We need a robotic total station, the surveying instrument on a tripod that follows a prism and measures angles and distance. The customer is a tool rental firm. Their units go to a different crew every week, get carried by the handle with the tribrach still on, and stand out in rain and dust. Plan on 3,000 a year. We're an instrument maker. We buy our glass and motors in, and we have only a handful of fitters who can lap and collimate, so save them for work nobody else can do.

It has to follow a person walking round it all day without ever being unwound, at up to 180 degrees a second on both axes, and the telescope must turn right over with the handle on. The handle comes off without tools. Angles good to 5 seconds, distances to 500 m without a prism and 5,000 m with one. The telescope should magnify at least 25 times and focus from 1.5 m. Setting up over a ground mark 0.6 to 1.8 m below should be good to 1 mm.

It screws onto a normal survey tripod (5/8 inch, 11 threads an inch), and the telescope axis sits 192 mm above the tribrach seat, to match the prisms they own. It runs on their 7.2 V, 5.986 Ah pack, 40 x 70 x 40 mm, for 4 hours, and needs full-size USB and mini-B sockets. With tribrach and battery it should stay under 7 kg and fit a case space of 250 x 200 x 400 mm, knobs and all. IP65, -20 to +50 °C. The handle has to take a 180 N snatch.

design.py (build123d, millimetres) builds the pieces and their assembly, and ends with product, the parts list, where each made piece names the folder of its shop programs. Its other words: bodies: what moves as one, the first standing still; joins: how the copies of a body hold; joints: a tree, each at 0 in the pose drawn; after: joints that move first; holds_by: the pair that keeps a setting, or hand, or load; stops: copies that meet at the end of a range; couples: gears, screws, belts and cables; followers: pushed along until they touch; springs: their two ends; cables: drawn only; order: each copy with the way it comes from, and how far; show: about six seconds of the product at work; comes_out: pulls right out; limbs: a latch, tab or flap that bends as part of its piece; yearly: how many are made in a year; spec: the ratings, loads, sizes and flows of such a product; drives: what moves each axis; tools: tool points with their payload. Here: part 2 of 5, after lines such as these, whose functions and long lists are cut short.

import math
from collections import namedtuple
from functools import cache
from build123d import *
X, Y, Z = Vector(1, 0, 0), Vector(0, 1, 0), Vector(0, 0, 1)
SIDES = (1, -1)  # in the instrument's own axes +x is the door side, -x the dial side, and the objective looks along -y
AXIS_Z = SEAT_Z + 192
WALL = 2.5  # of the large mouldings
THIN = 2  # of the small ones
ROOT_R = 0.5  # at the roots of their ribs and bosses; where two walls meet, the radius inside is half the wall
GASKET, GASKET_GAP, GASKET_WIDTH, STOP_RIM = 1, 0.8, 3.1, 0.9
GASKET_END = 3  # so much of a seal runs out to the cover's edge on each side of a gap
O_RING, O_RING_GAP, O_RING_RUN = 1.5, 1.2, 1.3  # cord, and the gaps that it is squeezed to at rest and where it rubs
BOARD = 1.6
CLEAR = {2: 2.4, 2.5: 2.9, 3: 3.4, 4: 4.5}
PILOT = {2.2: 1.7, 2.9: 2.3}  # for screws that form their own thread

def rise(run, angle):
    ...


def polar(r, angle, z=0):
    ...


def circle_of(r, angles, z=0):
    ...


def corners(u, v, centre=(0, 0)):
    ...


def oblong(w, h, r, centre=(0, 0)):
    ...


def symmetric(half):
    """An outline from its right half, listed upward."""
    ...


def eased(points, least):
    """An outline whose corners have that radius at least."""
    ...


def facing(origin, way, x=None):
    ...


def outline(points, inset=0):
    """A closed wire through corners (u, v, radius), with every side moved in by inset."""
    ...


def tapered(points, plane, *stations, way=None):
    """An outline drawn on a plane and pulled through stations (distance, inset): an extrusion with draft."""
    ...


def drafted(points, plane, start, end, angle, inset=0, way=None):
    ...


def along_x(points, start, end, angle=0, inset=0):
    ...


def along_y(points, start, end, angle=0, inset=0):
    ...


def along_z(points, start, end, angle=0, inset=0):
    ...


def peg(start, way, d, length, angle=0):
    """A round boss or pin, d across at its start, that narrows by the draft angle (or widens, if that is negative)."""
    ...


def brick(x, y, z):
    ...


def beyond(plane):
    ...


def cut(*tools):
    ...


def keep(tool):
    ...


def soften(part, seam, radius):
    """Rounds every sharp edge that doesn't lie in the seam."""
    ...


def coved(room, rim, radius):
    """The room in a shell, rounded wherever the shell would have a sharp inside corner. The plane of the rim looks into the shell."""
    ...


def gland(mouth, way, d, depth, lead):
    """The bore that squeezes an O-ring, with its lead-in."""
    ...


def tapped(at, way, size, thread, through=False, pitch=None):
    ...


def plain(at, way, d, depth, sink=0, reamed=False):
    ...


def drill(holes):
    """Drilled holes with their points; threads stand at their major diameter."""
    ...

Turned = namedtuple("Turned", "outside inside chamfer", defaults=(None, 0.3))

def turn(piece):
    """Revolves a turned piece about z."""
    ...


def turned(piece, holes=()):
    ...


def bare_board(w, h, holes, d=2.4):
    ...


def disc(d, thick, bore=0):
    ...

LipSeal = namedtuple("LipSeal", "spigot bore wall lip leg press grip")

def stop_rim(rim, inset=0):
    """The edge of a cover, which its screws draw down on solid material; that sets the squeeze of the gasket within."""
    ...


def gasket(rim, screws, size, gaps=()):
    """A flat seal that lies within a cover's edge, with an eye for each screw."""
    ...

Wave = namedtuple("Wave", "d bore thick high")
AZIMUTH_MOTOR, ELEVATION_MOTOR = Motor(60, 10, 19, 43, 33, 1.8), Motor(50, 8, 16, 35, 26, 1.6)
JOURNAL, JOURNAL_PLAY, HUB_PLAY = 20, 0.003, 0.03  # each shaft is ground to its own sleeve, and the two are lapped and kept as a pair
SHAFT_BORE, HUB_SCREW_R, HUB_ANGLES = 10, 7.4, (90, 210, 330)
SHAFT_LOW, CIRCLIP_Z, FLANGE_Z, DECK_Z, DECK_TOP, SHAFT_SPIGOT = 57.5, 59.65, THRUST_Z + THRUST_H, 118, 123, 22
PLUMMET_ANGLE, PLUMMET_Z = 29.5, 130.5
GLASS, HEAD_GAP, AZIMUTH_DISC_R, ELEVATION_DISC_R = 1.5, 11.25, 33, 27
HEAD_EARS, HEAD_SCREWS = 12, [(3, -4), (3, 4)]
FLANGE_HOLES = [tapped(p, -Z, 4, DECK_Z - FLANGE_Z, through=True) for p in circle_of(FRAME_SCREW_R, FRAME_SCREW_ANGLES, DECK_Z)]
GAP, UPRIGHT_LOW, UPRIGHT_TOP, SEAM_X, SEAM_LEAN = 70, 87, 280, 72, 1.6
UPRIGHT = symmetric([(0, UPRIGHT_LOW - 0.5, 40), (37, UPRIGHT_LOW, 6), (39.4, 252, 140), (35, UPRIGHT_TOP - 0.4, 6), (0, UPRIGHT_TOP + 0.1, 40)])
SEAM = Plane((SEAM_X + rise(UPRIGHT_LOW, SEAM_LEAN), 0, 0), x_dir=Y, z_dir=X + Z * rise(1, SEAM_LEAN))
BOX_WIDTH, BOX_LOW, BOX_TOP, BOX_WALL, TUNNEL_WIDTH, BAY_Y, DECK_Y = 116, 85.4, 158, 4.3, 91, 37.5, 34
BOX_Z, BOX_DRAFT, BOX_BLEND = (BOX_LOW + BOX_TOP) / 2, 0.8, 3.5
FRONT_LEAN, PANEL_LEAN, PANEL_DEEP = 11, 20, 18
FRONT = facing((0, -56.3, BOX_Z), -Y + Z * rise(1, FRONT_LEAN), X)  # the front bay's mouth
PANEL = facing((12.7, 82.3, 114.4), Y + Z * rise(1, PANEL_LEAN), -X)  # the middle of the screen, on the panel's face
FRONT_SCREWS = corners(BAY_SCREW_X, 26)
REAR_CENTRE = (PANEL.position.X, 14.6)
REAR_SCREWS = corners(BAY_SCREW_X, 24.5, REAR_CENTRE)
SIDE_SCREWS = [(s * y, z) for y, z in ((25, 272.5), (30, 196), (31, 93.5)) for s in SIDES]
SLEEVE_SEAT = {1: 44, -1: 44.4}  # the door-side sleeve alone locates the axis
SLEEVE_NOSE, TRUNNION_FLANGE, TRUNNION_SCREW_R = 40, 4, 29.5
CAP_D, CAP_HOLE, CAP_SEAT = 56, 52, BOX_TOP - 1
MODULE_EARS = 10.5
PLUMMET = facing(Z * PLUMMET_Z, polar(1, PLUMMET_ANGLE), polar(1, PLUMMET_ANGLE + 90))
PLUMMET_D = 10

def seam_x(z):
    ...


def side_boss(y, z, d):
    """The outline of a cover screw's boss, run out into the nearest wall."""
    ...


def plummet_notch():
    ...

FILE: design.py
def make_centre_cap():
    """A rubber bung, which is lifted out to set the plummet."""
    with BuildPart() as cap:
        add(peg((0, 0, 0), Z, CAP_D, 1.5, 3))
        add(peg((0, 0, 0), -Z, CAP_HOLE + 0.6, 3, 2) - peg(Z * -1.2, -Z, CAP_HOLE - 5, 3, -5))
    return cap.part


def make_module(depth):
    """A sealed unit on two ears: the tilt sensor, the radio."""
    with BuildPart() as unit:
        add([along_z(oblong(22, 15, 2), 0, depth), along_z(oblong(7, 2 * MODULE_EARS + 6, 3), 0, BOARD)])
        chamfer(unit.edges().group_by(Axis.Z)[-1], 0.8)
        cut(*(peg((0, s * MODULE_EARS, 0), Z, CLEAR[2.5], 2) for s in SIDES))
    return unit.part


# ---------------------------------------------------------------- elevation axis, along z from the telescope's middle
CHASSIS_X, TRUNNION_SPIGOT, FLANGE_SCREW_R, JOURNAL_END = 31.7, 16, 14, 58
SLEEVE_SHOULDER, SLEEVE_END, HOUSING_PILOT, HOUSING_END, STATOR_X = 39.3, 56, 48, 73, 60
BEARING_D, BEARING_WIDTH, BEARING_RACE, BEARING_BALLS, BEARING_SEAT = 32, 7, 23.8, 29, JOURNAL + 0.01
BEARING_END = SLEEVE_SHOULDER + BEARING_WIDTH
BEARING_SPRING = Wave(31.6, 26.4, 0.4, 1.6)  # it loads both bearings with 50 N, and so takes out their play
TRUNNION_D, LABYRINTH = 34, 0.15  # the gap round the trunnion's flange is packed with grease, ahead of the bearing's seal
TRUNNION_PAD = SLEEVE_NOSE + 1  # the chassis is faced wider than the sleeve's nose, which so runs clear of its cast skin
SLEEVE_FACE = SLEEVE_SEAT[1] + TRUNNION_FLANGE
HOUSING_START = SLEEVE_SEAT[-1] + TRUNNION_FLANGE
HEAD_ANGLE = math.degrees(math.atan2(HEAD_EARS, ELEVATION_DISC_R))
HOUSING_ANGLES = (HEAD_ANGLE, 180 - HEAD_ANGLE, 180 + HEAD_ANGLE, -HEAD_ANGLE)
HOUSING_SCREW_R = math.hypot(HEAD_EARS, ELEVATION_DISC_R)
ELEVATION_DISC_X = SLEEVE_FACE + HEAD_GAP - GLASS / 2
DISC_HUB_END = JOURNAL_END + 3
AXLE = {s: facing(Z * AXIS_Z, X * s, Y * s) for s in SIDES}

TRUNNION = Turned(
    [CHASSIS_X - 3, (TRUNNION_SPIGOT - 0.03, CHASSIS_X), (TRUNNION_D, CHASSIS_X + 3.5), (22.6, SLEEVE_SHOULDER), (BEARING_SEAT, BEARING_END), (JOURNAL - HUB_PLAY, JOURNAL_END)],
    [CHASSIS_X - 3, (SHAFT_BORE, JOURNAL_END)], 0.4)
TRUNNION_FLANGE_HOLES = [plain(p, Z, CLEAR[2.5], 4) for p in circle_of(FLANGE_SCREW_R, range(45, 360, 90), CHASSIS_X)]
TRUNNION_END_HOLES = [tapped(p, -Z, 2.5, 7.7) for p in circle_of(HUB_SCREW_R, HUB_ANGLES, JOURNAL_END)]
SLEEVE_OUTSIDE = [CHASSIS_X + 1, (SLEEVE_NOSE - 0.03, SLEEVE_SEAT[1]), (68, SLEEVE_FACE), (HOUSING_PILOT - 0.03, SLEEVE_FACE + 2), (27, SLEEVE_END)]
SLEEVE_MOUTH = [CHASSIS_X + 1, (TRUNNION_D + 2 * LABYRINTH, SLEEVE_SHOULDER - 1)]
TRUNNION_SLEEVE = Turned(SLEEVE_OUTSIDE, [*SLEEVE_MOUTH, (BEARING_D, BEARING_END), (28.5, SLEEVE_FACE), (JOURNAL + 1, SLEEVE_END)], 0.4)
MOTOR_SLEEVE = Turned(SLEEVE_OUTSIDE, [*SLEEVE_MOUTH, (BEARING_D, BEARING_END + BEARING_SPRING.high + SLEEVE_SEAT[1] - SLEEVE_SEAT[-1]), (JOURNAL + 1, SLEEVE_END)], 0.4)
SLEEVE_SINKS = [plain(p, -Z, CLEAR[3], 4.5, sink=6.8) for p in circle_of(TRUNNION_SCREW_R, range(45, 360, 90), SLEEVE_FACE)]
SLEEVE_TAPS = [tapped(p, -Z, 2.5, TRUNNION_FLANGE, through=True) for p in circle_of(HOUSING_SCREW_R, HOUSING_ANGLES, SLEEVE_FACE)]
MOTOR_HOUSING = Turned([HOUSING_START, (65, HOUSING_END)], [HOUSING_START, (HOUSING_PILOT, STATOR_X), (ELEVATION_MOTOR.d + 0.05, HOUSING_END)], 0.4)
HOUSING_HOLES = [plain(p, -Z, 3, HOUSING_END - HOUSING_START + 0.5) for p in circle_of(HOUSING_SCREW_R, HOUSING_ANGLES, HOUSING_END)]
ELEVATION_HUB = Turned(
    [SLEEVE_END + 0.8, (29, STATOR_X - 2), (ELEVATION_MOTOR.bore - 0.04, HOUSING_END)],
    [SLEEVE_END + 0.8, (JOURNAL, JOURNAL_END), (SHAFT_BORE, HOUSING_END)])
ELEVATION_HUB_HOLES = [plain(p, -Z, CLEAR[2.5], HOUSING_END - JOURNAL_END + 0.2) for p in circle_of(HUB_SCREW_R, HUB_ANGLES, HOUSING_END)]
DISC_HUB = Turned([SLEEVE_END + 0.25, (36, ELEVATION_DISC_X), (29.9, DISC_HUB_END)], [SLEEVE_END + 0.25, (JOURNAL, JOURNAL_END), (SHAFT_BORE, DISC_HUB_END)])
DISC_HUB_HOLES = [plain(p, -Z, CLEAR[2.5], 3.2) for p in circle_of(HUB_SCREW_R, HUB_ANGLES, DISC_HUB_END)]
ELEVATION_HEADS = [facing((SLEEVE_FACE, s * ELEVATION_DISC_R, AXIS_Z), X, Y * s) for s in SIDES]


def make_trunnion():
    return turned(TRUNNION, TRUNNION_FLANGE_HOLES + TRUNNION_END_HOLES)


def make_trunnion_sleeve():
    return turned(TRUNNION_SLEEVE, SLEEVE_SINKS + SLEEVE_TAPS)


def make_motor_sleeve():
    return turned(MOTOR_SLEEVE, SLEEVE_SINKS + SLEEVE_TAPS)


def make_inner_ring():
    """With its row of balls as one band."""
    return turned(Turned([0, (BEARING_RACE, 2), (BEARING_BALLS, BEARING_WIDTH - 2), (BEARING_RACE, BEARING_WIDTH)], [0, (JOURNAL, BEARING_WIDTH)]))


def make_outer_ring():
    return turned(Turned([0, (BEARING_D, BEARING_WIDTH)], [0, (BEARING_RACE + 0.1, 1.98), (BEARING_BALLS + 0.04, BEARING_WIDTH - 1.98), (BEARING_RACE + 0.1, BEARING_WIDTH)]))


def make_wave_washer(size):
    wave = (size.high - size.thick) / 2
    rims = [Edge.make_spline([polar(d / 2, a, wave + wave * math.cos(math.radians(3 * a))) for a in range(0, 360, 10)], periodic=True) for d in (size.bore, size.d)]
    with BuildPart() as washer:
        extrude(Face.make_surface_from_curves(*rims), size.thick, dir=Z)
    return washer.part


def make_motor_housing():
    return turned(MOTOR_HOUSING, HOUSING_HOLES)


def make_elevation_hub():
    return turned(ELEVATION_HUB, ELEVATION_HUB_HOLES)


def make_disc_hub():
    return turned(DISC_HUB, DISC_HUB_HOLES)


# ---------------------------------------------------------------- optical plummet, along z from the azimuth axis
PLUMMET_START, PLUMMET_RING_AT, PLUMMET_EYE_AT, PLUMMET_END, HOLDER_D, HOLDER_TOP = 8.5, 98.5, 107.5, 121, 49, 142.5
# Objective f 36 and eye lens f 12 magnify 3 times. As drawn the ring focuses 1.5 m; it lets the reticle out by 1.9 for 0.5 m
PLUMMET_LENS_AT, PLUMMET_RETICLE_AT, PLUMMET_THREAD, PLUMMET_PLAY, RING_TRAVEL, PLUMMET_EYE_TRAVEL = 69.3, 107.3, 0.75, 0.3, 2.2, 0.7
BOOT_END, RING_NECK, RING_NECK_D = PLUMMET_RING_AT - PLUMMET_PLAY, 6, 13
RING_STOP_AT, EYE_STOP_AT, STOP_PIN, RING_PILOT = 3.2, 1.7, 2, PLUMMET_D - PLUMMET_THREAD  # a set screw in ring and eyepiece runs in a groove; a pilot keeps the ring centred
PRISM, MOUNT_UNDER, MOUNT_FLANGE = 6, HOLDER_TOP + O_RING_GAP, 2.5  # three screws tip the prism's mount against an O-ring, until the mark stands still as the alidade turns
PLUMMET_HOLDER = Turned([DECK_TOP - 1.5, (SHAFT_SPIGOT - 0.05, DECK_TOP), (HOLDER_D, HOLDER_TOP)], [DECK_TOP - 1.5, (16, HOLDER_TOP)])
TUBE_SCREW_HOLES = [tapped(polar(r, PLUMMET_ANGLE, HOLDER_TOP), -Z, 3, HOLDER_TOP - PLUMMET_Z - PLUMMET_D / 2, through=True) for r in (13, 21)]
MOUNT_SCREW_R, MOUNT_ANGLES = 11.5, (60, 180, 300)
MOUNT_TAPS = [tapped(polar(MOUNT_SCREW_R, PLUMMET_ANGLE + a, HOLDER_TOP), -Z, 2.5, 5.2) for a in MOUNT_ANGLES]
HOLDER_HOLES = [
    *(plain(hole.at + Z * (HOLDER_TOP - DECK_Z), -Z, CLEAR[4], HOLDER_TOP - DECK_TOP + 0.5) for hole in FLANGE_HOLES),
    plain(polar(HOLDER_D / 2, PLUMMET_ANGLE, PLUMMET_Z), -polar(1, PLUMMET_ANGLE), PLUMMET_D + 0.02, 20, reamed=True),
    plain(polar(-HOLDER_D / 2, PLUMMET_ANGLE, PLUMMET_Z), polar(1, PLUMMET_ANGLE), 10, 20),  # the wires' way out
    *TUBE_SCREW_HOLES, *MOUNT_TAPS]
PRISM_MOUNT = Turned([PLUMMET_Z - PRISM / 2, (11, MOUNT_UNDER), (28.6, MOUNT_UNDER + MOUNT_FLANGE)])
MOUNT_HOLES = [plain(p, -Z, CLEAR[2.5], MOUNT_FLANGE + 0.5) for p in circle_of(MOUNT_SCREW_R, MOUNT_ANGLES, MOUNT_UNDER + MOUNT_FLANGE)]
TUBE_END, TUBE_BORE = PLUMMET_RETICLE_AT - 1.3, 5
TUBE_GROOVE = (PLUMMET_RING_AT + RING_STOP_AT - STOP_PIN / 2 - PLUMMET_PLAY - 0.1, PLUMMET_RING_AT + RING_STOP_AT + STOP_PIN / 2 + RING_TRAVEL)
PLUMMET_TUBE = Turned([PLUMMET_START, (PLUMMET_D, TUBE_GROOVE[0]), (7.6, TUBE_GROOVE[1]), (RING_PILOT - 0.03, TUBE_END)], [PLUMMET_START, (TUBE_BORE, TUBE_END)], 0.1)
PLUMMET_LENS_SEAT = [plain(Z * PLUMMET_START, Z, 7.1, PLUMMET_LENS_AT + 2.2 - PLUMMET_START)]
# The reticle doesn't turn: its slide is lapped to the tube, keyed by a set screw and held against the ring by a spring. Its play is 0.2 on the ground
SLIDE_D, SLIDE_PLAY, SLIDE_SEAT, SLIDE_START, SLIDE_KEY_AT, SLIDE_END, SLIDE_HEAD, MARK_D = 6, 0.01, 74, 84, 89, PLUMMET_RETICLE_AT + 1.7, 7, 5
SLIDE_SPRING, SLIDE_SPRING_WIRE = 5.7, 0.4
SLIDE_HOLES = [plain(Z * TUBE_END, -Z, SLIDE_D, TUBE_END - SLIDE_SEAT, SLIDE_D + 0.6, reamed=True), tapped((PLUMMET_D / 2, 0, SLIDE_KEY_AT), -X, STOP_PIN, (PLUMMET_D - SLIDE_D) / 2, through=True)]
RETICLE_SLIDE = Turned([SLIDE_START, (SLIDE_D - SLIDE_PLAY, TUBE_END + PLUMMET_PLAY + 0.1), (SLIDE_HEAD, SLIDE_END)], chamfer=0.1)
SLIDE_BORES = [plain(Z * SLIDE_START, Z, 4, SLIDE_END - SLIDE_START + 1), plain(Z * SLIDE_END, -Z, MARK_D + 0.1, SLIDE_END - PLUMMET_RETICLE_AT)]
KEY_SLOT = (STOP_PIN + 0.1, STOP_PIN + PLUMMET_PLAY + RING_TRAVEL + 0.4, STOP_PIN / 2, (0, SLIDE_KEY_AT + (PLUMMET_PLAY - RING_TRAVEL) / 2))
KEY_SLOT_FLOOR = 1.5


def make_plummet_holder():
    return turned(PLUMMET_HOLDER, HOLDER_HOLES)


def make_prism_mount():
    """The prism is cemented by its side to the cheek, with its ridge against the step."""
    with BuildPart() as mount:
        turn(PRISM_MOUNT)
        cut(brick((-PRISM, PRISM), (-PRISM, PRISM / 2), (PLUMMET_Z - PRISM, PLUMMET_Z + PRISM / 2)))
        drill(MOUNT_HOLES)
    return mount.part


def make_plummet_tube():
    return turned(PLUMMET_TUBE, PLUMMET_LENS_SEAT + SLIDE_HOLES)


def make_reticle_slide():
    with BuildPart() as slide:
        turn(RETICLE_SLIDE)
        drill(SLIDE_BORES)
        cut(along_x(oblong(*KEY_SLOT), KEY_SLOT_FLOOR, SLIDE_D))
    return slide.part


def make_slide_spring():
    return disc(SLIDE_SPRING, SLIDE_START - SLIDE_SEAT, SLIDE_SPRING - 2 * SLIDE_SPRING_WIRE)


def boot_zone():
    """The boot is pressed into the corner between the frame's box and its upright, and onto the door cover."""
    return PLUMMET.inverse() * along_z([(57.2, 37.3, BOX_BLEND), (71.6, 37.3, 0), (120, 33, 0), (120, 80, 0), (56.7, 80, 0)], 100, 160)


def boot_core():
    return peg(Z * BOOT_END, -Z, PLUMMET_D - 0.1, 30, 0.6) + peg(Z * BOOT_END, -Z, RING_NECK_D + 0.4, RING_NECK + 0.3, 0.6)


def make_plummet_boot():
    with BuildPart() as boot:
        add(peg(Z * BOOT_END, -Z, 18.3, 30, 0.6))
        cut(boot_core())
        keep(boot_zone())
    return boot.part


Flutes = namedtuple("Flutes", "count across cutter deep low")
PLUMMET_RING_LONG, RING_SPIGOT_END, PLUMMET_EYE_LONG = PLUMMET_EYE_AT - PLUMMET_PLAY - PLUMMET_RING_AT, 16.6, PLUMMET_END - PLUMMET_EYE_AT
SPIGOT_GROOVE = PLUMMET_EYE_AT - PLUMMET_RING_AT + EYE_STOP_AT + STOP_PIN / 2 + PLUMMET_EYE_TRAVEL
PLUMMET_RING = Turned(
    [-RING_NECK, (RING_NECK_D, 0), (28, PLUMMET_RING_LONG), (8.8, SPIGOT_GROOVE), (PLUMMET_D, RING_SPIGOT_END)],
    [-RING_NECK, (PLUMMET_D, RING_STOP_AT), (RING_PILOT, TUBE_END + 0.5 - PLUMMET_RING_AT), (SLIDE_HEAD + 0.2, SLIDE_END - PLUMMET_RING_AT), (5.5, RING_SPIGOT_END)])
PLUMMET_RING_FLUTES = Flutes(16, 28, 3, 0.8, 2.5)
PLUMMET_EYEPIECE = Turned([0, (17, 3), (21, PLUMMET_EYE_LONG)], [0, (PLUMMET_D, 9.5), (7, PLUMMET_EYE_LONG - 2), (9.1, PLUMMET_EYE_LONG)], 0.6)
PLUMMET_EYE_FLUTES = Flutes(10, 21, 4, 0.8, 5)
STOP_ANGLE = 270 + 180 / PLUMMET_RING_FLUTES.count  # underneath, between two flutes
RING_STOP_HOLE, EYE_STOP_HOLE = ([tapped(polar(r, STOP_ANGLE, z), -polar(1, STOP_ANGLE), STOP_PIN, r - 4.6, through=True)] for r, z in ((14, RING_STOP_AT), (8.5, EYE_STOP_AT)))


def fluted(piece, grip, holes=()):
    with BuildPart() as knob:
        turn(piece)
        with Locations(Z * grip.low), PolarLocations((grip.across + grip.cutter) / 2 - grip.deep, grip.count):
            Cylinder(grip.cutter / 2, 20, align=(Align.CENTER, Align.CENTER, Align.MIN), mode=Mode.SUBTRACT)
        drill(holes)
    return knob.part


def make_plummet_ring():
    return fluted(PLUMMET_RING, PLUMMET_RING_FLUTES, RING_STOP_HOLE)


def make_plummet_eyepiece():
    return fluted(PLUMMET_EYEPIECE, PLUMMET_EYE_FLUTES, EYE_STOP_HOLE)


def make_prism(size):
    """A right-angled prism that stands on a square face and turns the light toward +x."""
    with BuildPart() as prism:
        with BuildSketch(Plane.XZ):
            Polygon((-size / 2, 0), (size / 2, 0), (size / 2, size), align=None)
        extrude(amount=size / 2, both=True)
    return prism.part


def make_lens(d, edge, front, back=0):
    """Glass that is edge thick at its rim, and bulges by front and back."""
    with BuildPart() as lens:
        with BuildSketch(Plane.XZ):
            with BuildLine():
                for level, bulge in ((0, -back), (edge, front)):
                    if bulge:
                        TangentArc((0, level + bulge), (d / 2, level), tangent=(1, 0))
                    else:
                        Line((0, level), (d / 2, level))
                Line((d / 2, 0), (d / 2, edge))
                Line((0, -back), (0, edge + front))
            make_face()
        revolve(axis=Axis.Z)
    return lens.part


# ---------------------------------------------------------------- side covers, dials and doors
COVER_DRAFT, COVER_BAND = 5, 13
COVER_ROWS = [(80, 101.3, 22), (120, 101.3, 22), (155, 101.2, 22), (191, 100.3, 21), (225, 97.7, 20), (257, 94.6, 19), (290, 90.2, 18)]  # height, reach of the flat band, angle of the bevels
COVER_RIM = Plane(SEAM.origin + X * GASKET_GAP, SEAM.x_dir, SEAM.z_dir)
WELL_D, WELL_FLOOR = 5.4, 2.5
DIAL_Z, DIAL_D, DIAL_SEAT, DIAL_LONG, ENCODER_SEAT, ENCODER_H = (173, 117), 39, 101.6, 12.6, 95, 6.5
ENCODER_BUSH, ENCODER_GLAND, ENCODER_LEAD = 7, 3, 1.1
DIAL_BOARD_X, DIAL_BOARD_Z = ENCODER_SEAT - ENCODER_H, sum(DIAL_Z) / 2
DIAL_BOARD, DIAL_BOARD_SCREWS = (60, 80), corners(12, 11)
DIAL_BOARD_PLACE = facing((BOARD - DIAL_BOARD_X, 0, DIAL_BOARD_Z), -X, -Y)
Key = namedtuple("Key", "y z w h r top")
TRIGGER, POWER_KEY = Key(22, 144, 11, 18, 4, 100.3), Key(-21.5, 146, 9, 9, 4.45, 99.8)
KEY_DISH, KEY_DISH_DROP = (11.6, 16, 0.7), 2.2  # the finger dish round the power key, which runs on below it
KEY_FLANGE, KEY_SKIRT, KEY_MEMBRANE = 3, 2.4, 0.5
DOOR_X, DOOR_PLAY, DOOR_SPLIT, DOOR_TOP = 86, 0.3, 191, 245
DOOR_ZONE = [(-50, 70, 0), (50, 70, 0), (50, DOOR_TOP, 0), (-50, DOOR_TOP, 0)]
HINGE_X, HINGE_Y, KNUCKLE_R, KNUCKLE_LONG, HINGE_PIN, HINGE_PIN_D = 82.3, -34.6, 2.5, 34, 12, 2
Door = namedtuple("Door", "low high hinge_z latch_z swing")
BATTERY_DOOR, PORT_DOOR = Door(60, DOOR_SPLIT, 136, 156.5, 96), Door(DOOR_SPLIT, 290, 224, 226, 94)
DOORS = (BATTERY_DOOR, PORT_DOOR)
LATCH_X, LATCH_LONG, LATCH_Y, LATCH_TIP = 88, 16, 24.5, 35.5
# The latch is a U-spring. Its square barb reaches 1.2 under the cover's wall, and lets go only when the tab is pressed 3 toward the hinge
LATCH_ROOT, LATCH_CATCH, KEEPER_Y, BARB, LATCH_ARM, LATCH_WIDTH, LATCH_LEAN, LATCH_BEND = -14.5, DOOR_X - WALL - 0.1 - LATCH_X, 30.5, 1.2, 1.3, 12, 4, 9
BATTERY, BATTERY_X, BATTERY_AT = (40, 70, 40), 53, (-4, 139)
CONTACT_Z = 168.5
BATTERY_KEY, BATTERY_KEY_Z, BATTERY_KEY_LONG = 2, 18, 14  # a rib in the bay, and a blind groove in the pack, let it in one way only
GRIP_X, GRIP_PAD, GRIP_CHANNEL = 76, (10, 6, 1.2), 21.8  # two rubber ridges keep the pack in while the door is open
PORT_BOARD, PORT_BOARD_SCREWS, PORT_BOARD_X, PORT_Z, PORT_STEP = (44, 38), corners(18, 15), 72, 224, 7
PORT_BOARD_PLACE = facing((PORT_BOARD_X - BOARD, 0, PORT_Z), X, Y)
PORTS = [oblong(16.5, 8.5, 1, (0, PORT_Z + PORT_STEP)), oblong(13, 8.5, 1, (0, PORT_Z - PORT_STEP))]  # USB type A, USB mini-B
DOOR_SEALS = {BATTERY_DOOR: oblong(42.4, 72.4, 4, BATTERY_AT), PORT_DOOR: oblong(18.5, 24.5, 2, (0, PORT_Z))}  # inner edges
FOAM, FOAM_GAP, FOAM_WIDTH, SEAL_RIB = 5, 3, 5, 1.2  # the seals are thick enough to follow a door as its latch gives
DOOR_RIB, DOOR_RIB_ANGLE = 1.4, 25
PLUMMET_GAP = oblong(12, PLUMMET_D + 0.6, 0, (37, PLUMMET_Z))  # the gasket's ends come out through the cover's rim there, and the plummet's boot closes on them
HINGE_SEAT, SEAT_BOSS_X = (KNUCKLE_LONG + HINGE_PIN) / 2, 76.5
ANTENNA_AT, ANTENNA_FOOT, ANTENNA_SOCKET = Vector(77, -35, UPRIGHT_TOP), 10, 14
ANTENNA_BOSS = [(246, 2), (250, 4.8), (256, 7), (264, 8.2), (272, 8.4), (282, 8.5)]  # height, radius


@cache
def cover_face(inset):
    """All that lies behind the cover's outer face: a flat band between two bevels, which leans in toward the top."""
    rows = [Pos(Z=z) * outline(symmetric([(55, -30, 0), (55, rise(55 - COVER_BAND, angle) - x, 0), (COVER_BAND, -x, 8)])[::-1], inset).rotate(Axis.Z, 90) for z, x, angle in COVER_ROWS]
    return Solid.make_loft(rows)


def cover_sides(inset, start=0):
    return drafted(UPRIGHT, COVER_RIM, start, 40, COVER_DRAFT, inset + rise(start, COVER_DRAFT), way=X)


@cache
def cover_skin():
    return soften(cover_sides(0) & cover_face(0), COVER_RIM, 3)


@cache
def cover_room(wall):
    return cover_sides(wall, -8) & cover_face(wall)


def cover_wells():
    return [peg((seam_x(z) + GASKET_GAP + WELL_FLOOR, y, z), X, WELL_D, 35, -0.6) for y, z in SIDE_SCREWS]


def cover_bosses():
    return [along_x(side_boss(y, z, 8.4), 60, 104, -0.6) for y, z in SIDE_SCREWS]


def cover_screw_holes():
    return [peg((60, y, z), X, CLEAR[2.5], 20) for y, z in SIDE_SCREWS]


def key_outline(key):
    return oblong(key.w, key.h, key.r, (key.y, key.z))


def dial_cover_openings():
    """What the cavity forms: screw wells, key holes, the finger dish, dial seats and the notch between the dials."""
    keys = [along_x(key_outline(key), DIAL_BOARD_X + KEY_FLANGE - 0.5, 105, -1, inset=-0.2) for key in (TRIGGER, POWER_KEY)]
    seats = [peg((DIAL_SEAT - 0.6, 0, z), X, DIAL_D + 1, 2, -10) for z in DIAL_Z]
    wide, long, deep = KEY_DISH
    dish = along_x(oblong(wide, long, wide / 2 - 0.1, (POWER_KEY.y, POWER_KEY.z - KEY_DISH_DROP)), 94, 104, -4) - cover_face(deep)
    return [*cover_wells(), *keys, dish, *seats, along_x(oblong(1.8, 10, 0.8, (0, DIAL_BOARD_Z)), 100.6, 103, -10)]


def dial_pockets(wall):
    return [peg((90, 0, z), X, DIAL_D + 3 - 2 * (wall - WALL), DIAL_SEAT - 0.6 - wall - 90, 8) for z in DIAL_Z]


@cache
def make_dial_cover():
    key_seats = [along_x(key_outline(key), DIAL_BOARD_X + KEY_FLANGE, 104, -1, inset=-KEY_SKIRT - 0.1) for key in (TRIGGER, POWER_KEY)]
    with BuildPart() as room:
        add(coved(coved(cover_room(WALL), COVER_RIM, WALL / 2).cut(*cover_bosses(), *key_seats), COVER_RIM, ROOT_R))
        add([coved(pocket, Plane.YZ.offset(ENCODER_SEAT), WALL / 2) for pocket in dial_pockets(WALL)])
        cut(*(peg((DIAL_BOARD_X, u, DIAL_BOARD_Z + v), X, 4.6, 14, -1) for u, v in DIAL_BOARD_SCREWS))
        cut(*(peg((ENCODER_SEAT, 0, z), X, 12.6, 6, -2) for z in DIAL_Z))
    with BuildPart() as cover:
        add(cover_skin())
        add([peg((90, 0, z), X, DIAL_D + 8, DIAL_SEAT - 90, 8) for z in DIAL_Z])
        cut(room.part)
        add(COVER_RIM * stop_rim(UPRIGHT))
        cut(*dial_cover_openings())
        cut(*cover_screw_holes(), *(peg((90, 0, z), X, ENCODER_BUSH + 0.2, 14, -0.6) for z in DIAL_Z))
        cut(*(gland((ENCODER_SEAT, 0, z), X, ENCODER_BUSH + 2 * O_RING_GAP, ENCODER_GLAND, ENCODER_LEAD) for z in DIAL_Z))
        cut(*(peg((DIAL_BOARD_X, u, DIAL_BOARD_Z + v), X, PILOT[2.2], 6.5) for u, v in DIAL_BOARD_SCREWS))
    return cover.part.mirror(Plane.YZ)


def make_jog_dial():
    r, shoulder = DIAL_D / 2, 7.5
    hub = [(0, 1.5, 0), (4.8, 1.5, 0), (4.9, DIAL_LONG - 3.5, 1.4)]
    with BuildPart() as dial:
        with BuildSketch(Plane.XZ):
            with BuildLine():
                Polyline((0, 0), (r, 0), (r - 0.5, shoulder), (r - 2.5, DIAL_LONG - 2.2), (r - 7.5, DIAL_LONG - 1.2))
                TangentArc((0, DIAL_LONG), (r - 7.5, DIAL_LONG - 1.2), tangent=(1, 0))
                Line((0, DIAL_LONG), (0, 0))
            make_face()
            add(Face(outline([*hub, (r - 6.5, DIAL_LONG - 4, 3), (r - 3.2, shoulder - 1, 3), (r - 2.7, 0, 0), (0, 0, 0)])), mode=Mode.SUBTRACT)
        revolve(axis=Axis.Z)
        rib = [(r - 7.2, DIAL_LONG - 2, 0), (r - 2, shoulder - 1, 0), (r - 1.4, 0, 0), (r + 0.15, 0, 0), (r - 0.1, shoulder + 0.4, 0), (r - 2.1, DIAL_LONG - 1.4, 0), (r - 6.8, DIAL_LONG - 0.5, 0)]
        rib = along_y(rib, -1, 1) & along_z(oblong(50, 1.6, 0), -1, DIAL_LONG, 1)
        add([Rot(Z=12 * k) * rib for k in range(30)])
        cut(peg(Z * 1, Z, 6.04, 4.7, 0.6), peg(Z * 5.7, Z, 5.94, 2.9) - brick((-4, 4), (1.47, 4), (1, 9)))  # on the encoder's flat
        add(brick((-0.4, 0.4), (1.25, 1.6), (6, 8.8)))  # a rib that the flat crushes
    return dial.part


def key_button(key):
    """A button on a thin membrane; its skirt is squeezed between the cover and the board."""
    edge = oblong(key.w, key.h, key.r)
    with BuildPart() as button:
        add(along_z(edge, 0, key.top - DIAL_BOARD_X, 1))
        fillet(button.edges().group_by(Axis.Z)[-1], 1.5)
        add(along_z(edge, 0, KEY_FLANGE + 0.4, 1, -KEY_SKIRT) - along_z(edge, KEY_FLANGE, KEY_FLANGE + 1, -10, -KEY_SKIRT / 2))
        cut(along_z(edge, 0, KEY_FLANGE - KEY_MEMBRANE, 2, -KEY_SKIRT / 2))
        add(peg(Z * KEY_FLANGE, -Z, 3.5, 0.75, 5))  # presses the switch
    return button.part

def make_trigger_key():
    with BuildPart() as key:
        add(key_button(TRIGGER))
        with Locations(Z * (TRIGGER.top - DIAL_BOARD_X - 0.3)), GridLocations(2.6, 2.8, 3, 5):
            Sphere(0.8)
    return key.part


def make_power_key():
    return key_button(POWER_KEY)


def make_encoder_body():
    with BuildPart() as body:
        Box(12, 12, ENCODER_H, align=(Align.CENTER, Align.CENTER, Align.MAX))
        chamfer(body.edges().filter_by(Axis.Z), 0.8)
        add(peg((0, 0, 0), Z, ENCODER_BUSH, 5))
        chamfer(body.edges().group_by(Axis.Z)[-1], 0.4)
        cut(peg(Z * -3, Z, 5.1, 8))
    return body.part


def make_encoder_shaft():
    with BuildPart() as shaft:
        turn(Turned([-2.95, (5, 5.05), (6, 15)]))
        cut(brick((-3, 3), (1.5, 3), (8, 15)))
    return shaft.part


def battery_bay(wall=0):
    bay = along_x(oblong(BATTERY[0] + 0.6, BATTERY[1] + 0.6, 3.3, BATTERY_AT), BATTERY_X - wall, DOOR_X + 1, -0.8, inset=-wall)
    return coved(bay, -Plane.YZ.offset(DOOR_X), THIN / 2 + wall)


def grip_channels(wall=0):
    return along_x(oblong(2 * GRIP_CHANNEL, GRIP_PAD[0] + 0.4, 0.5, BATTERY_AT), GRIP_X - wall, DOOR_X + 1, -0.8, inset=-wall)


def battery_key():
    middle = (BATTERY_AT[0] + BATTERY[0] / 2, BATTERY_AT[1] + BATTERY_KEY_Z)
    return along_x(oblong(2 * BATTERY_KEY, BATTERY_KEY, 0.5, middle), BATTERY_X - 0.5, BATTERY_X + BATTERY_KEY_LONG, 0.8)


def hinge_pocket(door, wall=0):
    low = HINGE_X - KNUCKLE_R - DOOR_PLAY - wall
    return along_x(oblong(16, KNUCKLE_LONG + 0.4, 0.5, (HINGE_Y + KNUCKLE_R + DOOR_PLAY - 8, door.hinge_z)), low, DOOR_X + 1, -3.2, inset=-wall)


def door_recess(wall=0):
    return along_x(DOOR_ZONE, DOOR_X - wall, 110, -2, inset=-wall)


def hinge_bevel():
    """Lets the doors' edges swing past the cover's."""
    return along_z([(DOOR_X + 0.1, HINGE_Y - 1.1, 0), (HINGE_X + 0.3, HINGE_Y - 4.25, 0), (DOOR_X + 0.1, HINGE_Y - 4.25, 0)], 80, DOOR_TOP)


def antenna_boss():
    x, y, top = ANTENNA_AT
    rows = [Pos(Z=z) * outline([(x - r - 0.8, y - r, r - 0.2), (x + r, y - r, r - 0.2), (x + r, y + r, r - 0.2), (x - r - 0.8, y + r + 0.2, 0)]) for z, r in ANTENNA_BOSS]
    return Solid.make_loft(rows).cut(beyond(-COVER_RIM), beyond(Plane((x, y, top + 0.3), z_dir=Z + (X - Y) * rise(1, 1.2))))


def antenna_socket():
    floor = ANTENNA_AT - Z * ANTENNA_SOCKET
    return peg(floor, Z, ANTENNA_FOOT + 0.1, ANTENNA_SOCKET + 2, -0.6) + peg(floor - Y, -Z, ANTENNA_FOOT - 2.2, 12, 6)


def latch_holes():
    near = LATCH_Y - 0.3
    return [along_x(oblong(KEEPER_Y - near, LATCH_WIDTH + 0.6, 0.3, ((KEEPER_Y + near) / 2, door.latch_z)), DOOR_X - WALL - 0.1, DOOR_X + 1, -3.2) for door in DOORS]


def hinge_seats(wall=0):
    """The hinge pins go in from inside."""
    r = HINGE_PIN_D / 2 + 0.05 + wall
    end = along_z([(60, HINGE_Y - r - 0.25, 0), (HINGE_X + r, HINGE_Y - r, r - 0.05), (HINGE_X + r, HINGE_Y + r, r - 0.05), (60, HINGE_Y + r + 0.25, 0)], 80, 280)
    return [end & along_x(oblong(6, HINGE_PIN + 2 + 2 * wall, 0, (HINGE_Y, door.hinge_z + s * HINGE_SEAT)), DOOR_X, 66, -0.6) for door in DOORS for s in SIDES]


def door_cover_room(wall):
    """What lies so far behind the cover's outside, without bosses or blends."""
    with BuildPart() as room:
        add(cover_room(wall))
        cut(door_recess(wall))
        cut(battery_bay(wall * 0.8), *(hinge_pocket(door, wall * 0.8) for door in DOORS))
        cut(grip_channels(wall * 0.8))
    return room.part


@cache
def make_door_cover():
    with BuildPart() as room:
        add(coved(cover_room(WALL) - door_recess(WALL), COVER_RIM, WALL / 2))
        add(coved(room.part - battery_bay(THIN), COVER_RIM, THIN / 2), mode=Mode.REPLACE)
        cut(*cover_bosses(), *(hinge_pocket(door, THIN) for door in DOORS))
        cut(*(peg((PORT_BOARD_X, u, PORT_Z + v), X, 4.6, 13, -1) for u, v in PORT_BOARD_SCREWS))
        add(coved(room.part, COVER_RIM, ROOT_R), mode=Mode.REPLACE)
        cut(grip_channels(THIN))
        cut(*(along_x(oblong(6, HINGE_PIN + 6, 1, (HINGE_Y, door.hinge_z + s * HINGE_SEAT)), SEAT_BOSS_X, 90, -1) for door in DOORS for s in SIDES))
    with BuildPart() as cover:
        add(cover_skin())
        cut(door_recess())
        cut(hinge_bevel())
        add(antenna_boss())
        cut(room.part)
        add(COVER_RIM * (stop_rim(UPRIGHT) - along_z(PLUMMET_GAP, -1, 1, 0, -GASKET_END - 0.15)))
        add(battery_bay(THIN) - brick((DOOR_X - 1, 110), (-50, 50), (0, 300)))
        cut(battery_bay(), *(hinge_pocket(door) for door in DOORS), *cover_wells())
        cut(grip_channels())
        add(battery_key())
        cut(*cover_screw_holes(), antenna_socket(), plummet_notch())
        cut(along_x(oblong(16.2, 6.2, 0.5, (BATTERY_AT[0], CONTACT_Z)), BATTERY_X + 1, BATTERY_X - 3), *(along_x(port, DOOR_X - 3, DOOR_X + 1) for port in PORTS))
        cut(*latch_holes(), *hinge_seats())
        cut(*(peg((PORT_BOARD_X, u, PORT_Z + v), X, PILOT[2.2], 6.5) for u, v in PORT_BOARD_SCREWS))
    return cover.part


def door_zone(door, inset, start):
    return along_x(DOOR_ZONE, start, 110, 2, inset) & along_x(oblong(120, door.high - door.low, 0, (0, (door.low + door.high) / 2)), start, 110, 1, inset - DOOR_PLAY + 0.15)


def latch_notch(door, wall=0):
    return along_x(oblong(20, LATCH_LONG + 0.2, 0.5, (LATCH_Y + 9.9, door.latch_z)), DOOR_X - 1, 105, -0.6, inset=-wall)


def door_room(door, wall=THIN):
    return cover_room(wall) & door_zone(door, DOOR_PLAY + wall, DOOR_X - 2)


def knuckle_holes(door):
    return [plain((HINGE_X, HINGE_Y, door.hinge_z + s * KNUCKLE_LONG / 2), -Z * s, HINGE_PIN_D + 0.05, HINGE_PIN / 2 + 0.1) for s in SIDES]


def battery_ribs():
    """Two ribs keep the battery in. They cross, and run into the seal's rib, which stiffens the door against twisting."""
    rib = along_x(oblong(DOOR_RIB, 2 * BATTERY[1], 0), BATTERY_X + BATTERY[2] + 0.1, 103, -1)
    within = along_x(DOOR_SEALS[BATTERY_DOOR], DOOR_X, 104, 0, -FOAM_WIDTH / 2)
    return [(Pos(0, *BATTERY_AT) * Rot(X=s * DOOR_RIB_ANGLE) * rib) & within for s in SIDES]


@cache
def door_moulding(door):
    face = DOOR_X + DOOR_PLAY
    rim = Plane.YZ.offset(face)
    with BuildPart() as room:
        add(coved(door_room(door) - latch_notch(door, 1.5), rim, THIN / 2))
        crest = DOOR_X + FOAM_GAP  # of the rib that squeezes the door's seal
        cut(along_x(DOOR_SEALS[door], crest, 103, -1, -(FOAM_WIDTH + SEAL_RIB) / 2) - along_x(DOOR_SEALS[door], crest, 103, 1, (SEAL_RIB - FOAM_WIDTH) / 2))
        if door is BATTERY_DOOR:
            cut(*battery_ribs())
    with BuildPart() as shell:
        add(cover_skin())
        keep(door_zone(door, DOOR_PLAY, face))
        cut(coved(room.part, rim, ROOT_R))
        cut(latch_notch(door))
        low, high = HINGE_Y - KNUCKLE_R, HINGE_Y + KNUCKLE_R
        knuckle = along_z([(HINGE_X - KNUCKLE_R, low + 0.03, 2.4), (100, low - 0.2, 0), (100, high + 0.2, 0), (HINGE_X - KNUCKLE_R, high - 0.03, 2.4)], 80, 280)
        knuckle &= along_x(oblong(12, KNUCKLE_LONG - 0.06, 0, (HINGE_Y, door.hinge_z)), HINGE_X - 3, 99, -0.6)
        add([knuckle - beyond(rim), (knuckle & cover_room(THIN / 2)) - beyond(-rim)])
    return shell.part


def make_door(door):
    with BuildPart() as shell:
        add(door_moulding(door))
        drill(knuckle_holes(door))
    return shell.part


def make_battery_door():
    return make_door(BATTERY_DOOR)


def make_port_door():
    return make_door(PORT_DOOR)


def latch_leg(x, inward=0):
    """A point on the outer face of the latch's springy leg, or so far in from it."""
    return x, KEEPER_Y - 0.25 + rise(x - LATCH_CATCH, LATCH_LEAN) - inward


def make_door_latch():
    """One leg is bonded in the door; the other carries the barb and the finger tab."""
    bottom, stiff = LATCH_ROOT - 2.8, LATCH_Y + 2
    barb = [(*latch_leg(LATCH_CATCH - 4), 0), (LATCH_CATCH - 0.7, KEEPER_Y + BARB, 0), (LATCH_CATCH - 0.17, KEEPER_Y + BARB, 0), (*latch_leg(LATCH_CATCH), 0)]
    spring = [(6, LATCH_Y, 0), (bottom, LATCH_Y, 2.2), (*latch_leg(bottom), 2.2), *barb, (*latch_leg(5), 0), (*latch_leg(5, LATCH_ARM), 0),
              (*latch_leg(LATCH_ROOT - 0.8, LATCH_ARM), 0.8), (LATCH_ROOT - 0.8, stiff, 0.8), (0, stiff, 0), (6, LATCH_Y + 1.3, 0)]
    foot = [(-1.2, LATCH_Y, 0), (7, LATCH_Y, 0.5), (7, LATCH_Y + 1.5, 0.5), (-1.2, LATCH_Y + 1.5, 0)]
    tab = [(*latch_leg(4.4, LATCH_ARM + 0.1), 0), (*latch_leg(6.2, LATCH_ARM + 0.2), 0.5), (4.4, LATCH_TIP, 1.5), (1.3, LATCH_TIP, 0.5), (1.3, LATCH_TIP - 1.6, 0.5), (3.2, LATCH_TIP - 1.8, 0.5)]
    with BuildPart() as latch:
        for shape, width in ((spring, LATCH_WIDTH), (foot, LATCH_LONG), (tab, LATCH_LONG)):
            add(tapered(shape, Plane.XY, (-width / 2, width * 0.005), (0, 0), (width / 2, width * 0.005)))
    return latch.part


def make_latch_cap():
    """Shuts a latch's hole from inside."""
    rim, deep = oblong(10.8, LATCH_WIDTH + 4.4, 1.8), LATCH_CATCH - LATCH_ROOT + 3.6
    with BuildPart() as cap:
        add(along_z(rim, 0, deep + 1.2, 1))
        fillet(cap.edges().group_by(Axis.Z)[-1], 1)
        cut(along_z(rim, 0, deep, 1, inset=1.2))
    return cap.part


def make_battery_grip():
    wide, long, thick = GRIP_PAD
    crest = GRIP_CHANNEL - BATTERY[0] / 2 + 0.3
    with BuildPart() as pad:
        with BuildSketch():
            Polygon((0, 0), (long, 0), (long, thick), (long / 2 + 0.5, crest), (long / 2 - 0.5, crest), (0, thick), align=None)
        extrude(amount=wide / 2, both=True)
    return pad.part


def make_hinge_plug():
    """Keeps a hinge pin in, and shuts the slot that it went in by."""
    floor = HINGE_X - KNUCKLE_R - DOOR_PLAY - SEAT_BOSS_X
    with BuildPart() as plug:
        add(along_z(oblong(2.6, HINGE_PIN + 2.6, 0.2), 0, floor - 0.1, 1))
        add(along_z(oblong(2.3, HINGE_PIN / 2 + 0.6, 0.2, (0, HINGE_PIN / 4 + 0.5)), 1, HINGE_X - SEAT_BOSS_X + 0.8, 1))
    return plug.part


def door_seal(door):
    with BuildPart() as seal:
        with BuildSketch() as sketch:
            add(Face(outline(DOOR_SEALS[door], -FOAM_WIDTH)))
            add(Face(outline(DOOR_SEALS[door])), mode=Mode.SUBTRACT)
        extrude(sketch.sketch, FOAM, dir=Z)
    return seal.part


def make_battery_seal():
    return door_seal(BATTERY_DOOR)


def make_port_seal():
    return door_seal(PORT_DOOR)


def make_battery():
    with BuildPart() as pack:
        add(along_z(oblong(*BATTERY[:2], 3), 0, BATTERY[2]))
        ends = pack.edges().group_by(Axis.Z)
        fillet(ends[0] + ends[-1], 1.5)
        cut(along_z(oblong(2 * BATTERY_KEY + 1, BATTERY_KEY + 1, 0.5, (BATTERY[0] / 2, BATTERY_KEY_Z)), 0, BATTERY_KEY_LONG + 1))
    return pack.part


def make_battery_contacts():
    with BuildPart() as block:
        add([along_z(oblong(16, 6, 0.5), -THIN, 0), along_z(oblong(19, 8, 0.5), -THIN - 4, -THIN)])
    return block.part


def make_antenna():
    with BuildPart() as antenna:
        turn(Turned([-ANTENNA_SOCKET, (ANTENNA_FOOT, 0.6), (11.4, 9), (10.4, 10), (11.2, 12), (10.2, 13), (11, 15), (10, 16), ((10.8, 7.6), 48.5)], chamfer=0))
        fillet(antenna.edges().group_by(Axis.Z)[-1], 2.5)
    return antenna.part


def make_side_gasket(gaps=()):
    return gasket(UPRIGHT, [((y, z), side_boss(y, z, 8.4)) for y, z in SIDE_SCREWS], 3.2, gaps)


def make_dial_side_gasket():
    return make_side_gasket()


def make_door_side_gasket():
    return make_side_gasket([PLUMMET_GAP])


# ---------------------------------------------------------------- front cover, along z from its rim
FRONT_COVER, FRONT_CROWN = oblong(BOX_WIDTH - 1, 72.6, 6), 11
MAIN_BOARD, MAIN_BOARD_SCREWS, MAIN_BOARD_Z = (86, 56), corners(39, 24), -1
FRONT_PLACE = FRONT * Pos(Z=GASKET_GAP)
MAIN_BOARD_PLACE = FRONT_PLACE * Pos(Z=MAIN_BOARD_Z) * Rot(Y=180)


def front_cover_body(inset, start):
    across = symmetric([(62, -5, 0), (62, 2.5, 0), (49, FRONT_CROWN, 6)])
    upward = symmetric([(42, -5, 0), (42, FRONT_CROWN - 3.5, 0), (16, FRONT_CROWN - 0.5, 12)])
    return along_z(FRONT_COVER, start, 14, 4, inset + rise(start, 4)) & along_y(across, -45, 45, 0, inset) & along_x(upward, -65, 65, 0, inset)


def front_cover_wells():
    return [peg((u, v, WELL_FLOOR), Z, WELL_D, 10, -1) for u, v in FRONT_SCREWS]


def bay_eye(u, v, centre=0):
    return oblong(14, 8.6, 4.2, (u + math.copysign(2.7, u - centre), v))


def make_front_cover():
    room = coved(front_cover_body(THIN, -1), Plane.XY, THIN / 2).cut(*(along_z(bay_eye(u, v), -2, 12, -1) for u, v in FRONT_SCREWS))
    with BuildPart() as cover:
        add(soften(front_cover_body(0, 0), Plane.XY, 2))
        cut(coved(room, Plane.XY, ROOT_R))
        add([stop_rim(FRONT_COVER), *(peg((u, v, MAIN_BOARD_Z), Z, 4.6, 9.3, -1) for u, v in MAIN_BOARD_SCREWS)])
        cut(*front_cover_wells(), *(peg((u, v, -1), Z, CLEAR[2.5], 4) for u, v in FRONT_SCREWS))
        cut(*(peg((u, v, MAIN_BOARD_Z), Z, PILOT[2.2], 6.5) for u, v in MAIN_BOARD_SCREWS))
    return cover.part


def make_front_gasket():
    return gasket(FRONT_COVER, [((u, v), bay_eye(u, v)) for u, v in FRONT_SCREWS], 3.2)


# ---------------------------------------------------------------- control panel, along z from its face
PANEL_OUTLINE = [(-59, -46.8, 4), (106, -46.8, 4), (106, 53.2, 4), (-47, 53.2, 2), (-49, 47, 1.5), (-59, 47, 4)]
PANEL_SPLIT, PANEL_STEP, PANEL_STEP_DEEP, KEYPAD_FROM = 7, -26, 13.5, 52.5
PANEL_RIM = GASKET_GAP - PANEL_SPLIT  # the front shell stands on its seal
SCREEN, SCREEN_MODULE = (96, 56), (105.5, 67.2, 4)
PANEL_SCREWS = [(-53, -41.5), (48.5, -41.5), (99.5, -41.5), (-53, 41.5), (48.5, 41.5), (99.5, 47.8)]
KEY_COLUMNS, KEY_ROW, KEY_PITCH, KEY_D, KEY_PROUD = (67, 78.7, 90.4), 40.7, 9.15, 6.6, 2.2
ROUND_KEYS = [*((u, KEY_ROW - k * KEY_PITCH) for k in range(6) for u in KEY_COLUMNS), (KEY_COLUMNS[0], KEY_ROW - 6 * KEY_PITCH)]
ENTER_KEY, PANEL_LAMP, CURSOR, CURSOR_R = (68.5, -34), (KEY_COLUMNS[0], -23.2), (85.2, -21.8), 7.6
CURSOR_DISH, PANEL_RELIEF = 19, 0.4
CURSOR_KEYS = [(CURSOR[0] + p.X, CURSOR[1] + p.Y) for p in circle_of(CURSOR_R, range(0, 360, 90))]
MAT, MAT_THICK, KEY_BOARD_Z = [(60.5, -42, 2), (98.5, -42, 8), (98.5, 46, 2), (60.5, 46, 2)], 1.2, -6.4
KEY_BOARD, KEY_BOARD_CENTRE = (46, 88), (79.5, 3.2)  # it backs the mat's whole rim
KEY_BOARD_SCREWS = [(s * 20.4, v) for s in SIDES for v in (-28, 28)]
KEY_BOARD_BOSSES = [(KEY_BOARD_CENTRE[0] + u, KEY_BOARD_CENTRE[1] + v) for u, v in KEY_BOARD_SCREWS]
MAT_BEAD = 0.55  # the key board squeezes the mat's rim by this
PANEL_MOUTH = oblong(BOX_WIDTH - 1.8, 75, 6, REAR_CENTRE)
KEY_BOARD_PLACE = PANEL * Pos(*KEY_BOARD_CENTRE, KEY_BOARD_Z - BOARD)
COMPUTER, COMPUTER_AT, COMPUTER_SCREWS, COMPUTER_Z = (68, 40), (-2, 14), corners(30.5, 16.5), -12.6
PANEL_WINDOW = oblong(12, 30, 3, (46, 14))
STYLUS_AT, STYLUS_D, STYLUS_TIP, STYLUS_NECK, STYLUS_CLIPS = (-33.5, -PANEL_STEP_DEEP - 4.9), 5, 14, 84.5, (30, 66)


def key_shapes(start, end, play=0):
    arrow = [(4.6, -2.2, 1), (10.4, -4.8, 1.2), (10.4, 4.8, 1.2), (4.6, 2.2, 1)]
    keys = [peg((u, v, start), Z, KEY_D + 2 * play, end - start, 1) for u, v in ROUND_KEYS]
    keys += [Pos(*CURSOR) * Rot(Z=a) * along_z(arrow, start, end, 1, -play) for a in range(0, 360, 90)]
    return [*keys, along_z(oblong(9, 9.5, 2.5, ENTER_KEY), start, end, 1, -play)]


def panel_front_body(inset, start):
    with BuildPart() as body:
        add(along_z(PANEL_OUTLINE, start, -inset, 3, inset + rise(start + PANEL_SPLIT, 3)))
        if not inset:
            fillet(body.edges().group_by(Axis.Z)[-1], 2.2)
        brow = [(44.5, 0.2, 0), (58, -4.8, 0), (58, 3, 0), (44.5, 3, 0)]  # the edge above the screen is bevelled
        cut(Pos(Z=-inset) * along_x(brow, -70, KEYPAD_FROM + inset))
    return body.part


def panel_wells():
    return [peg((u, v, -WELL_FLOOR), Z, 4.8, 3, -2) for u, v in PANEL_SCREWS]


def cursor_dish():
    return along_z(oblong(CURSOR_DISH, CURSOR_DISH, 5, CURSOR), 0, -PANEL_RELIEF, 45)


def panel_eye(d, u, v):
    return oblong(d, d + 12, d / 2 - 0.1, (u, v + math.copysign(6, v)))


def panel_bosses(d, start, end):
    return [along_z(panel_eye(d, u, v), start, end, -1.5) for u, v in PANEL_SCREWS]


def make_panel_front():
    with BuildPart() as shell:
        add(panel_front_body(0, PANEL_RIM))
        cut(panel_front_body(THIN, -PANEL_SPLIT - 1).cut(*panel_bosses(7, -PANEL_SPLIT - 2, 0)))
        add([along_z(oblong(30, 1.2, 0.4, (0, s * (SCREEN_MODULE[1] / 2 + 0.9))), -1, -THIN - 3, 1) for s in SIDES])  # ribs that locate the screen
        add([peg((u, v, KEY_BOARD_Z), Z, 4.6, -KEY_BOARD_Z - 1, -1) for u, v in KEY_BOARD_BOSSES])
        add(Pos(Z=PANEL_RIM) * stop_rim(PANEL_OUTLINE, rise(GASKET_GAP, 3)) - beyond(Plane.YZ.offset(102)))  # beside the key board the seal runs out to the edge
        cut(along_z(oblong(*SCREEN, 1), -THIN - 0.1, 0.1, -20), *key_shapes(-THIN - 0.1, 0.1, 0.25), peg((*PANEL_LAMP, -3), Z, 3.2, 4))
        cut(cursor_dish())
        cut(along_y([(KEYPAD_FROM - PANEL_RELIEF, 0, 0), (KEYPAD_FROM, -PANEL_RELIEF, 0), (KEYPAD_FROM + PANEL_RELIEF, 0, 0)], -60, 60))  # the line between screen and keys
        cut(*panel_wells(), *(peg((u, v, -PANEL_SPLIT - 1), Z, 2.4, 6, -1) for u, v in PANEL_SCREWS))
        cut(*(peg((u, v, KEY_BOARD_Z), Z, PILOT[2.2], 5.4) for u, v in KEY_BOARD_BOSSES))
    return shell.part


def panel_back_body(inset, start):
    with BuildPart() as body:
        add(along_z(eased(PANEL_OUTLINE, 2 * inset), start, inset - PANEL_DEEP, 3, inset - rise(start + PANEL_SPLIT, 3)))
        cut(along_x([(-60, -30, 0), (PANEL_STEP + 5, -30, 0), (PANEL_STEP, -PANEL_STEP_DEEP, 1), (-60, -PANEL_STEP_DEEP, 0)], -70, 120, 0, -inset))  # room for the stylus
    return body.part


def make_panel_back():
    floor, rim = THIN - PANEL_DEEP, -Plane.XY.offset(-PANEL_SPLIT)
    room = coved(panel_back_body(THIN, 1 - PANEL_SPLIT), rim, THIN / 2).cut(*panel_bosses(4.8, 2 - PANEL_SPLIT, -PANEL_DEEP))
    with BuildPart() as shell:
        add(panel_back_body(0, -PANEL_SPLIT))
        cut(coved(room, rim, 0.3))  # two of the bosses stand too near the wall for more
        posts = [(COMPUTER_AT[0] + u, COMPUTER_AT[1] + v) for u, v in COMPUTER_SCREWS]
        add([peg((u, v, COMPUTER_Z + BOARD), -Z, 4.4, COMPUTER_Z + BOARD - floor + 1, -1) for u, v in posts])
        add([along_z(oblong(9, 6, 1, (0, 0)), -PANEL_STEP_DEEP + 1, STYLUS_AT[1] - 1.5, 2).rotate(Axis.Z, 90).translate((u, STYLUS_AT[0])) for u in STYLUS_CLIPS])
        cut(peg((0, *STYLUS_AT), X, STYLUS_D + 0.06, 80), along_x(oblong(STYLUS_D - 0.34, 6, 0, (STYLUS_AT[0], STYLUS_AT[1] - 3)), 0, 80))
        add(along_z(oblong(1.3, 5, 0, (STYLUS_TIP + STYLUS_NECK, STYLUS_AT[0])), -PANEL_STEP_DEEP, -PANEL_STEP_DEEP - 0.55, 40))  # snaps into the stylus's neck
        add(Pos(Z=-PANEL_DEEP) * stop_rim(PANEL_MOUTH))
        cut(along_z(PANEL_WINDOW, floor + 1, -PANEL_DEEP - 1), *(peg((u, v, floor + 1), -Z, CLEAR[2.5], 4) for u, v in REAR_SCREWS))
        cut(*(peg((u, v, -PANEL_SPLIT), -Z, PILOT[2.2], 5.5) for u, v in PANEL_SCREWS), *(peg((u, v, COMPUTER_Z + BOARD), -Z, PILOT[2.2], 5.6) for u, v in posts))
    return shell.part


def make_keypad():
    with BuildPart() as mat:
        add([*key_shapes(-THIN - 0.5, KEY_PROUD), peg((*PANEL_LAMP, -THIN - 0.5), Z, 2.9, THIN + 0.7)])
        fillet(mat.edges().group_by(Axis.Z)[-1], 0.7)
        add(along_z(MAT, KEY_BOARD_Z, -THIN, 1, inset=1.3) - along_z(MAT, -THIN - MAT_THICK, KEY_BOARD_Z - 1, -1, inset=2.6))
        add(along_z(MAT, -THIN, MAT_BEAD - THIN, 10, 1.5) - along_z(MAT, -THIN, MAT_BEAD - THIN, -10, 2.5))
        add([peg((u, v, -THIN - 0.5), -Z, 3, 1.6, 3) for u, v in [*ROUND_KEYS, *CURSOR_KEYS, ENTER_KEY]])  # each presses its switch
    return mat.part


def make_screen():
    with BuildPart() as screen:
        add(along_z(oblong(*SCREEN_MODULE[:2], 0.5), -SCREEN_MODULE[2], 0))
    return screen.part


def make_computer():
    with BuildPart() as module:
        add(bare_board(*COMPUTER, COMPUTER_SCREWS))
        add([brick((-24, 6), (-13, 13), (BOARD, 3.6)), brick((10, 22), (-10, 10), (BOARD, 2.8))])
    return module.part


def make_stylus():
    with BuildPart() as stylus:
        turn(Turned([0, ((1.5, STYLUS_D), 8), (STYLUS_D, 82), (9.5, STYLUS_NECK - 0.5), (8.3, STYLUS_NECK + 0.5), (9.5, 90)], chamfer=0.4))
    return stylus.part


def make_panel_seal():
    rim = [(u + STOP_RIM * (u > KEYPAD_FROM), v, r) for u, v, r in PANEL_OUTLINE]
    return gasket(rim, [((u, v), panel_eye(6.4, u, v)) for u, v in PANEL_SCREWS], 2.4)


def make_panel_gasket():
    return gasket(PANEL_MOUTH, [((u, v), bay_eye(u, v, REAR_CENTRE[0])) for u, v in REAR_SCREWS], 3.2)


# ---------------------------------------------------------------- telescope, about its middle
SCOPE = Pos(Z=AXIS_Z)
SIGHT = facing((0, 0, 0), Y, X)  # z along the sight line, toward the eye
NOSE_Y, TAIL_Y, SCOPE_X, SCOPE_CORNER, SCOPE_TOP = -63, 45, 32, 6, 60
SEAM_ENDS, SEAM_WAIST, CHASSIS_WALL, SHELF = 28, 21.5, 3, (-15, -12)
SCOPE_COVER_SCREWS, SCOPE_SCREW_Z = [(s * 26.8, y) for s in SIDES for y in (-55, 39.5)], 31.5
NOSE_LEAN, TAIL_LEAN, FLANK_LEAN = 20, 12, 4
POSTS, EDM_Z, BENCH_Z, BENCH = corners(25.6, 26), 27, -29, 2
CELL_D, BEZEL_D, BEZEL_Y, OBJECTIVE_Y = 46, 54, -65, -69
# Each lens from the front: diameter, y of its vertex, radii, thicknesses, Schott glasses, and the width of its hollow faces. A cemented one is drawn as one piece.
# Objective (f 70) and focusing lens are corrected together with splitter and erector (N-BK7), and make f 210 on the reticle's back face; from 10 m on, a point's blur is under 2 arcsec.
# The focusing lens is drawn at mid travel: it stands 2.3 ahead for infinity and as far behind for 1.3 m. Each lens is centred on a mandrel while its cement sets
Lens = namedtuple("Lens", "d y radii thick glasses clear", defaults=(0,))
FRONT_LENS = Lens(40, -52, (103, -136), (5,), "N-SK16")
OBJECTIVE = Lens(41, -46.5, (40, -106, 33.5, 82), (8.5, 2, 6.5), "N-PK52A, N-KZFS4, N-PK52A", 34)
FOCUSING_LENS = Lens(13, 11.5, (-51, -20, 21.6), (2, 1), "N-SF57, N-KZFS4", 12)
# The eyepiece (f 7) magnifies 30 times. Its negative field lens puts the exit pupil 10 behind the rim, for the whole field of 1.5 degrees
FIELD_LENS = Lens(12.5, 55.8, (-11, 10.7), (0.8,), "N-SF57", 6.9)
MIDDLE_LENS = Lens(12.5, 57.3, (-45, -7.5), (5.5,), "N-LASF44", 6.9)
EYE_LENS = Lens(11, 63, (13.7, -24), (5.5,), "N-LAF34")
LENS_PLAY, EYE_OPENING = 0.1, 9
WINDOW_Y, WINDOW, BEAM_Y, CELL_END = -60.5, 39, -55.5, -27.5
GUIDE_Z, GUIDE = 44, 12
FOCUS_BOSS, FOCUS_THREAD, FOCUS_PITCH, FOCUS_TRAVEL, FOCUS_D, REAR_PLATE_Y, REAR_PLATE_D = 35.4, 50, 1.5, 2.5, 64, 55, 57
# The focus ring turns on a short land of the chassis. A soft lip, shut in a gland at each end, keeps all under it dry and presses with 1 N; with the springs' friction
# and a light low-temperature grease the ring takes 0.06 N m
GLAND_D, GLAND, RING_PLAY, TAIL_BORE = 53, 3, 0.1, FOCUS_THREAD + 0.6
FOCUS_SEAL = LipSeal(GLAND_D, REAR_PLATE_D, 0.5, 1.7, 1.7, 0.2, 0.3)
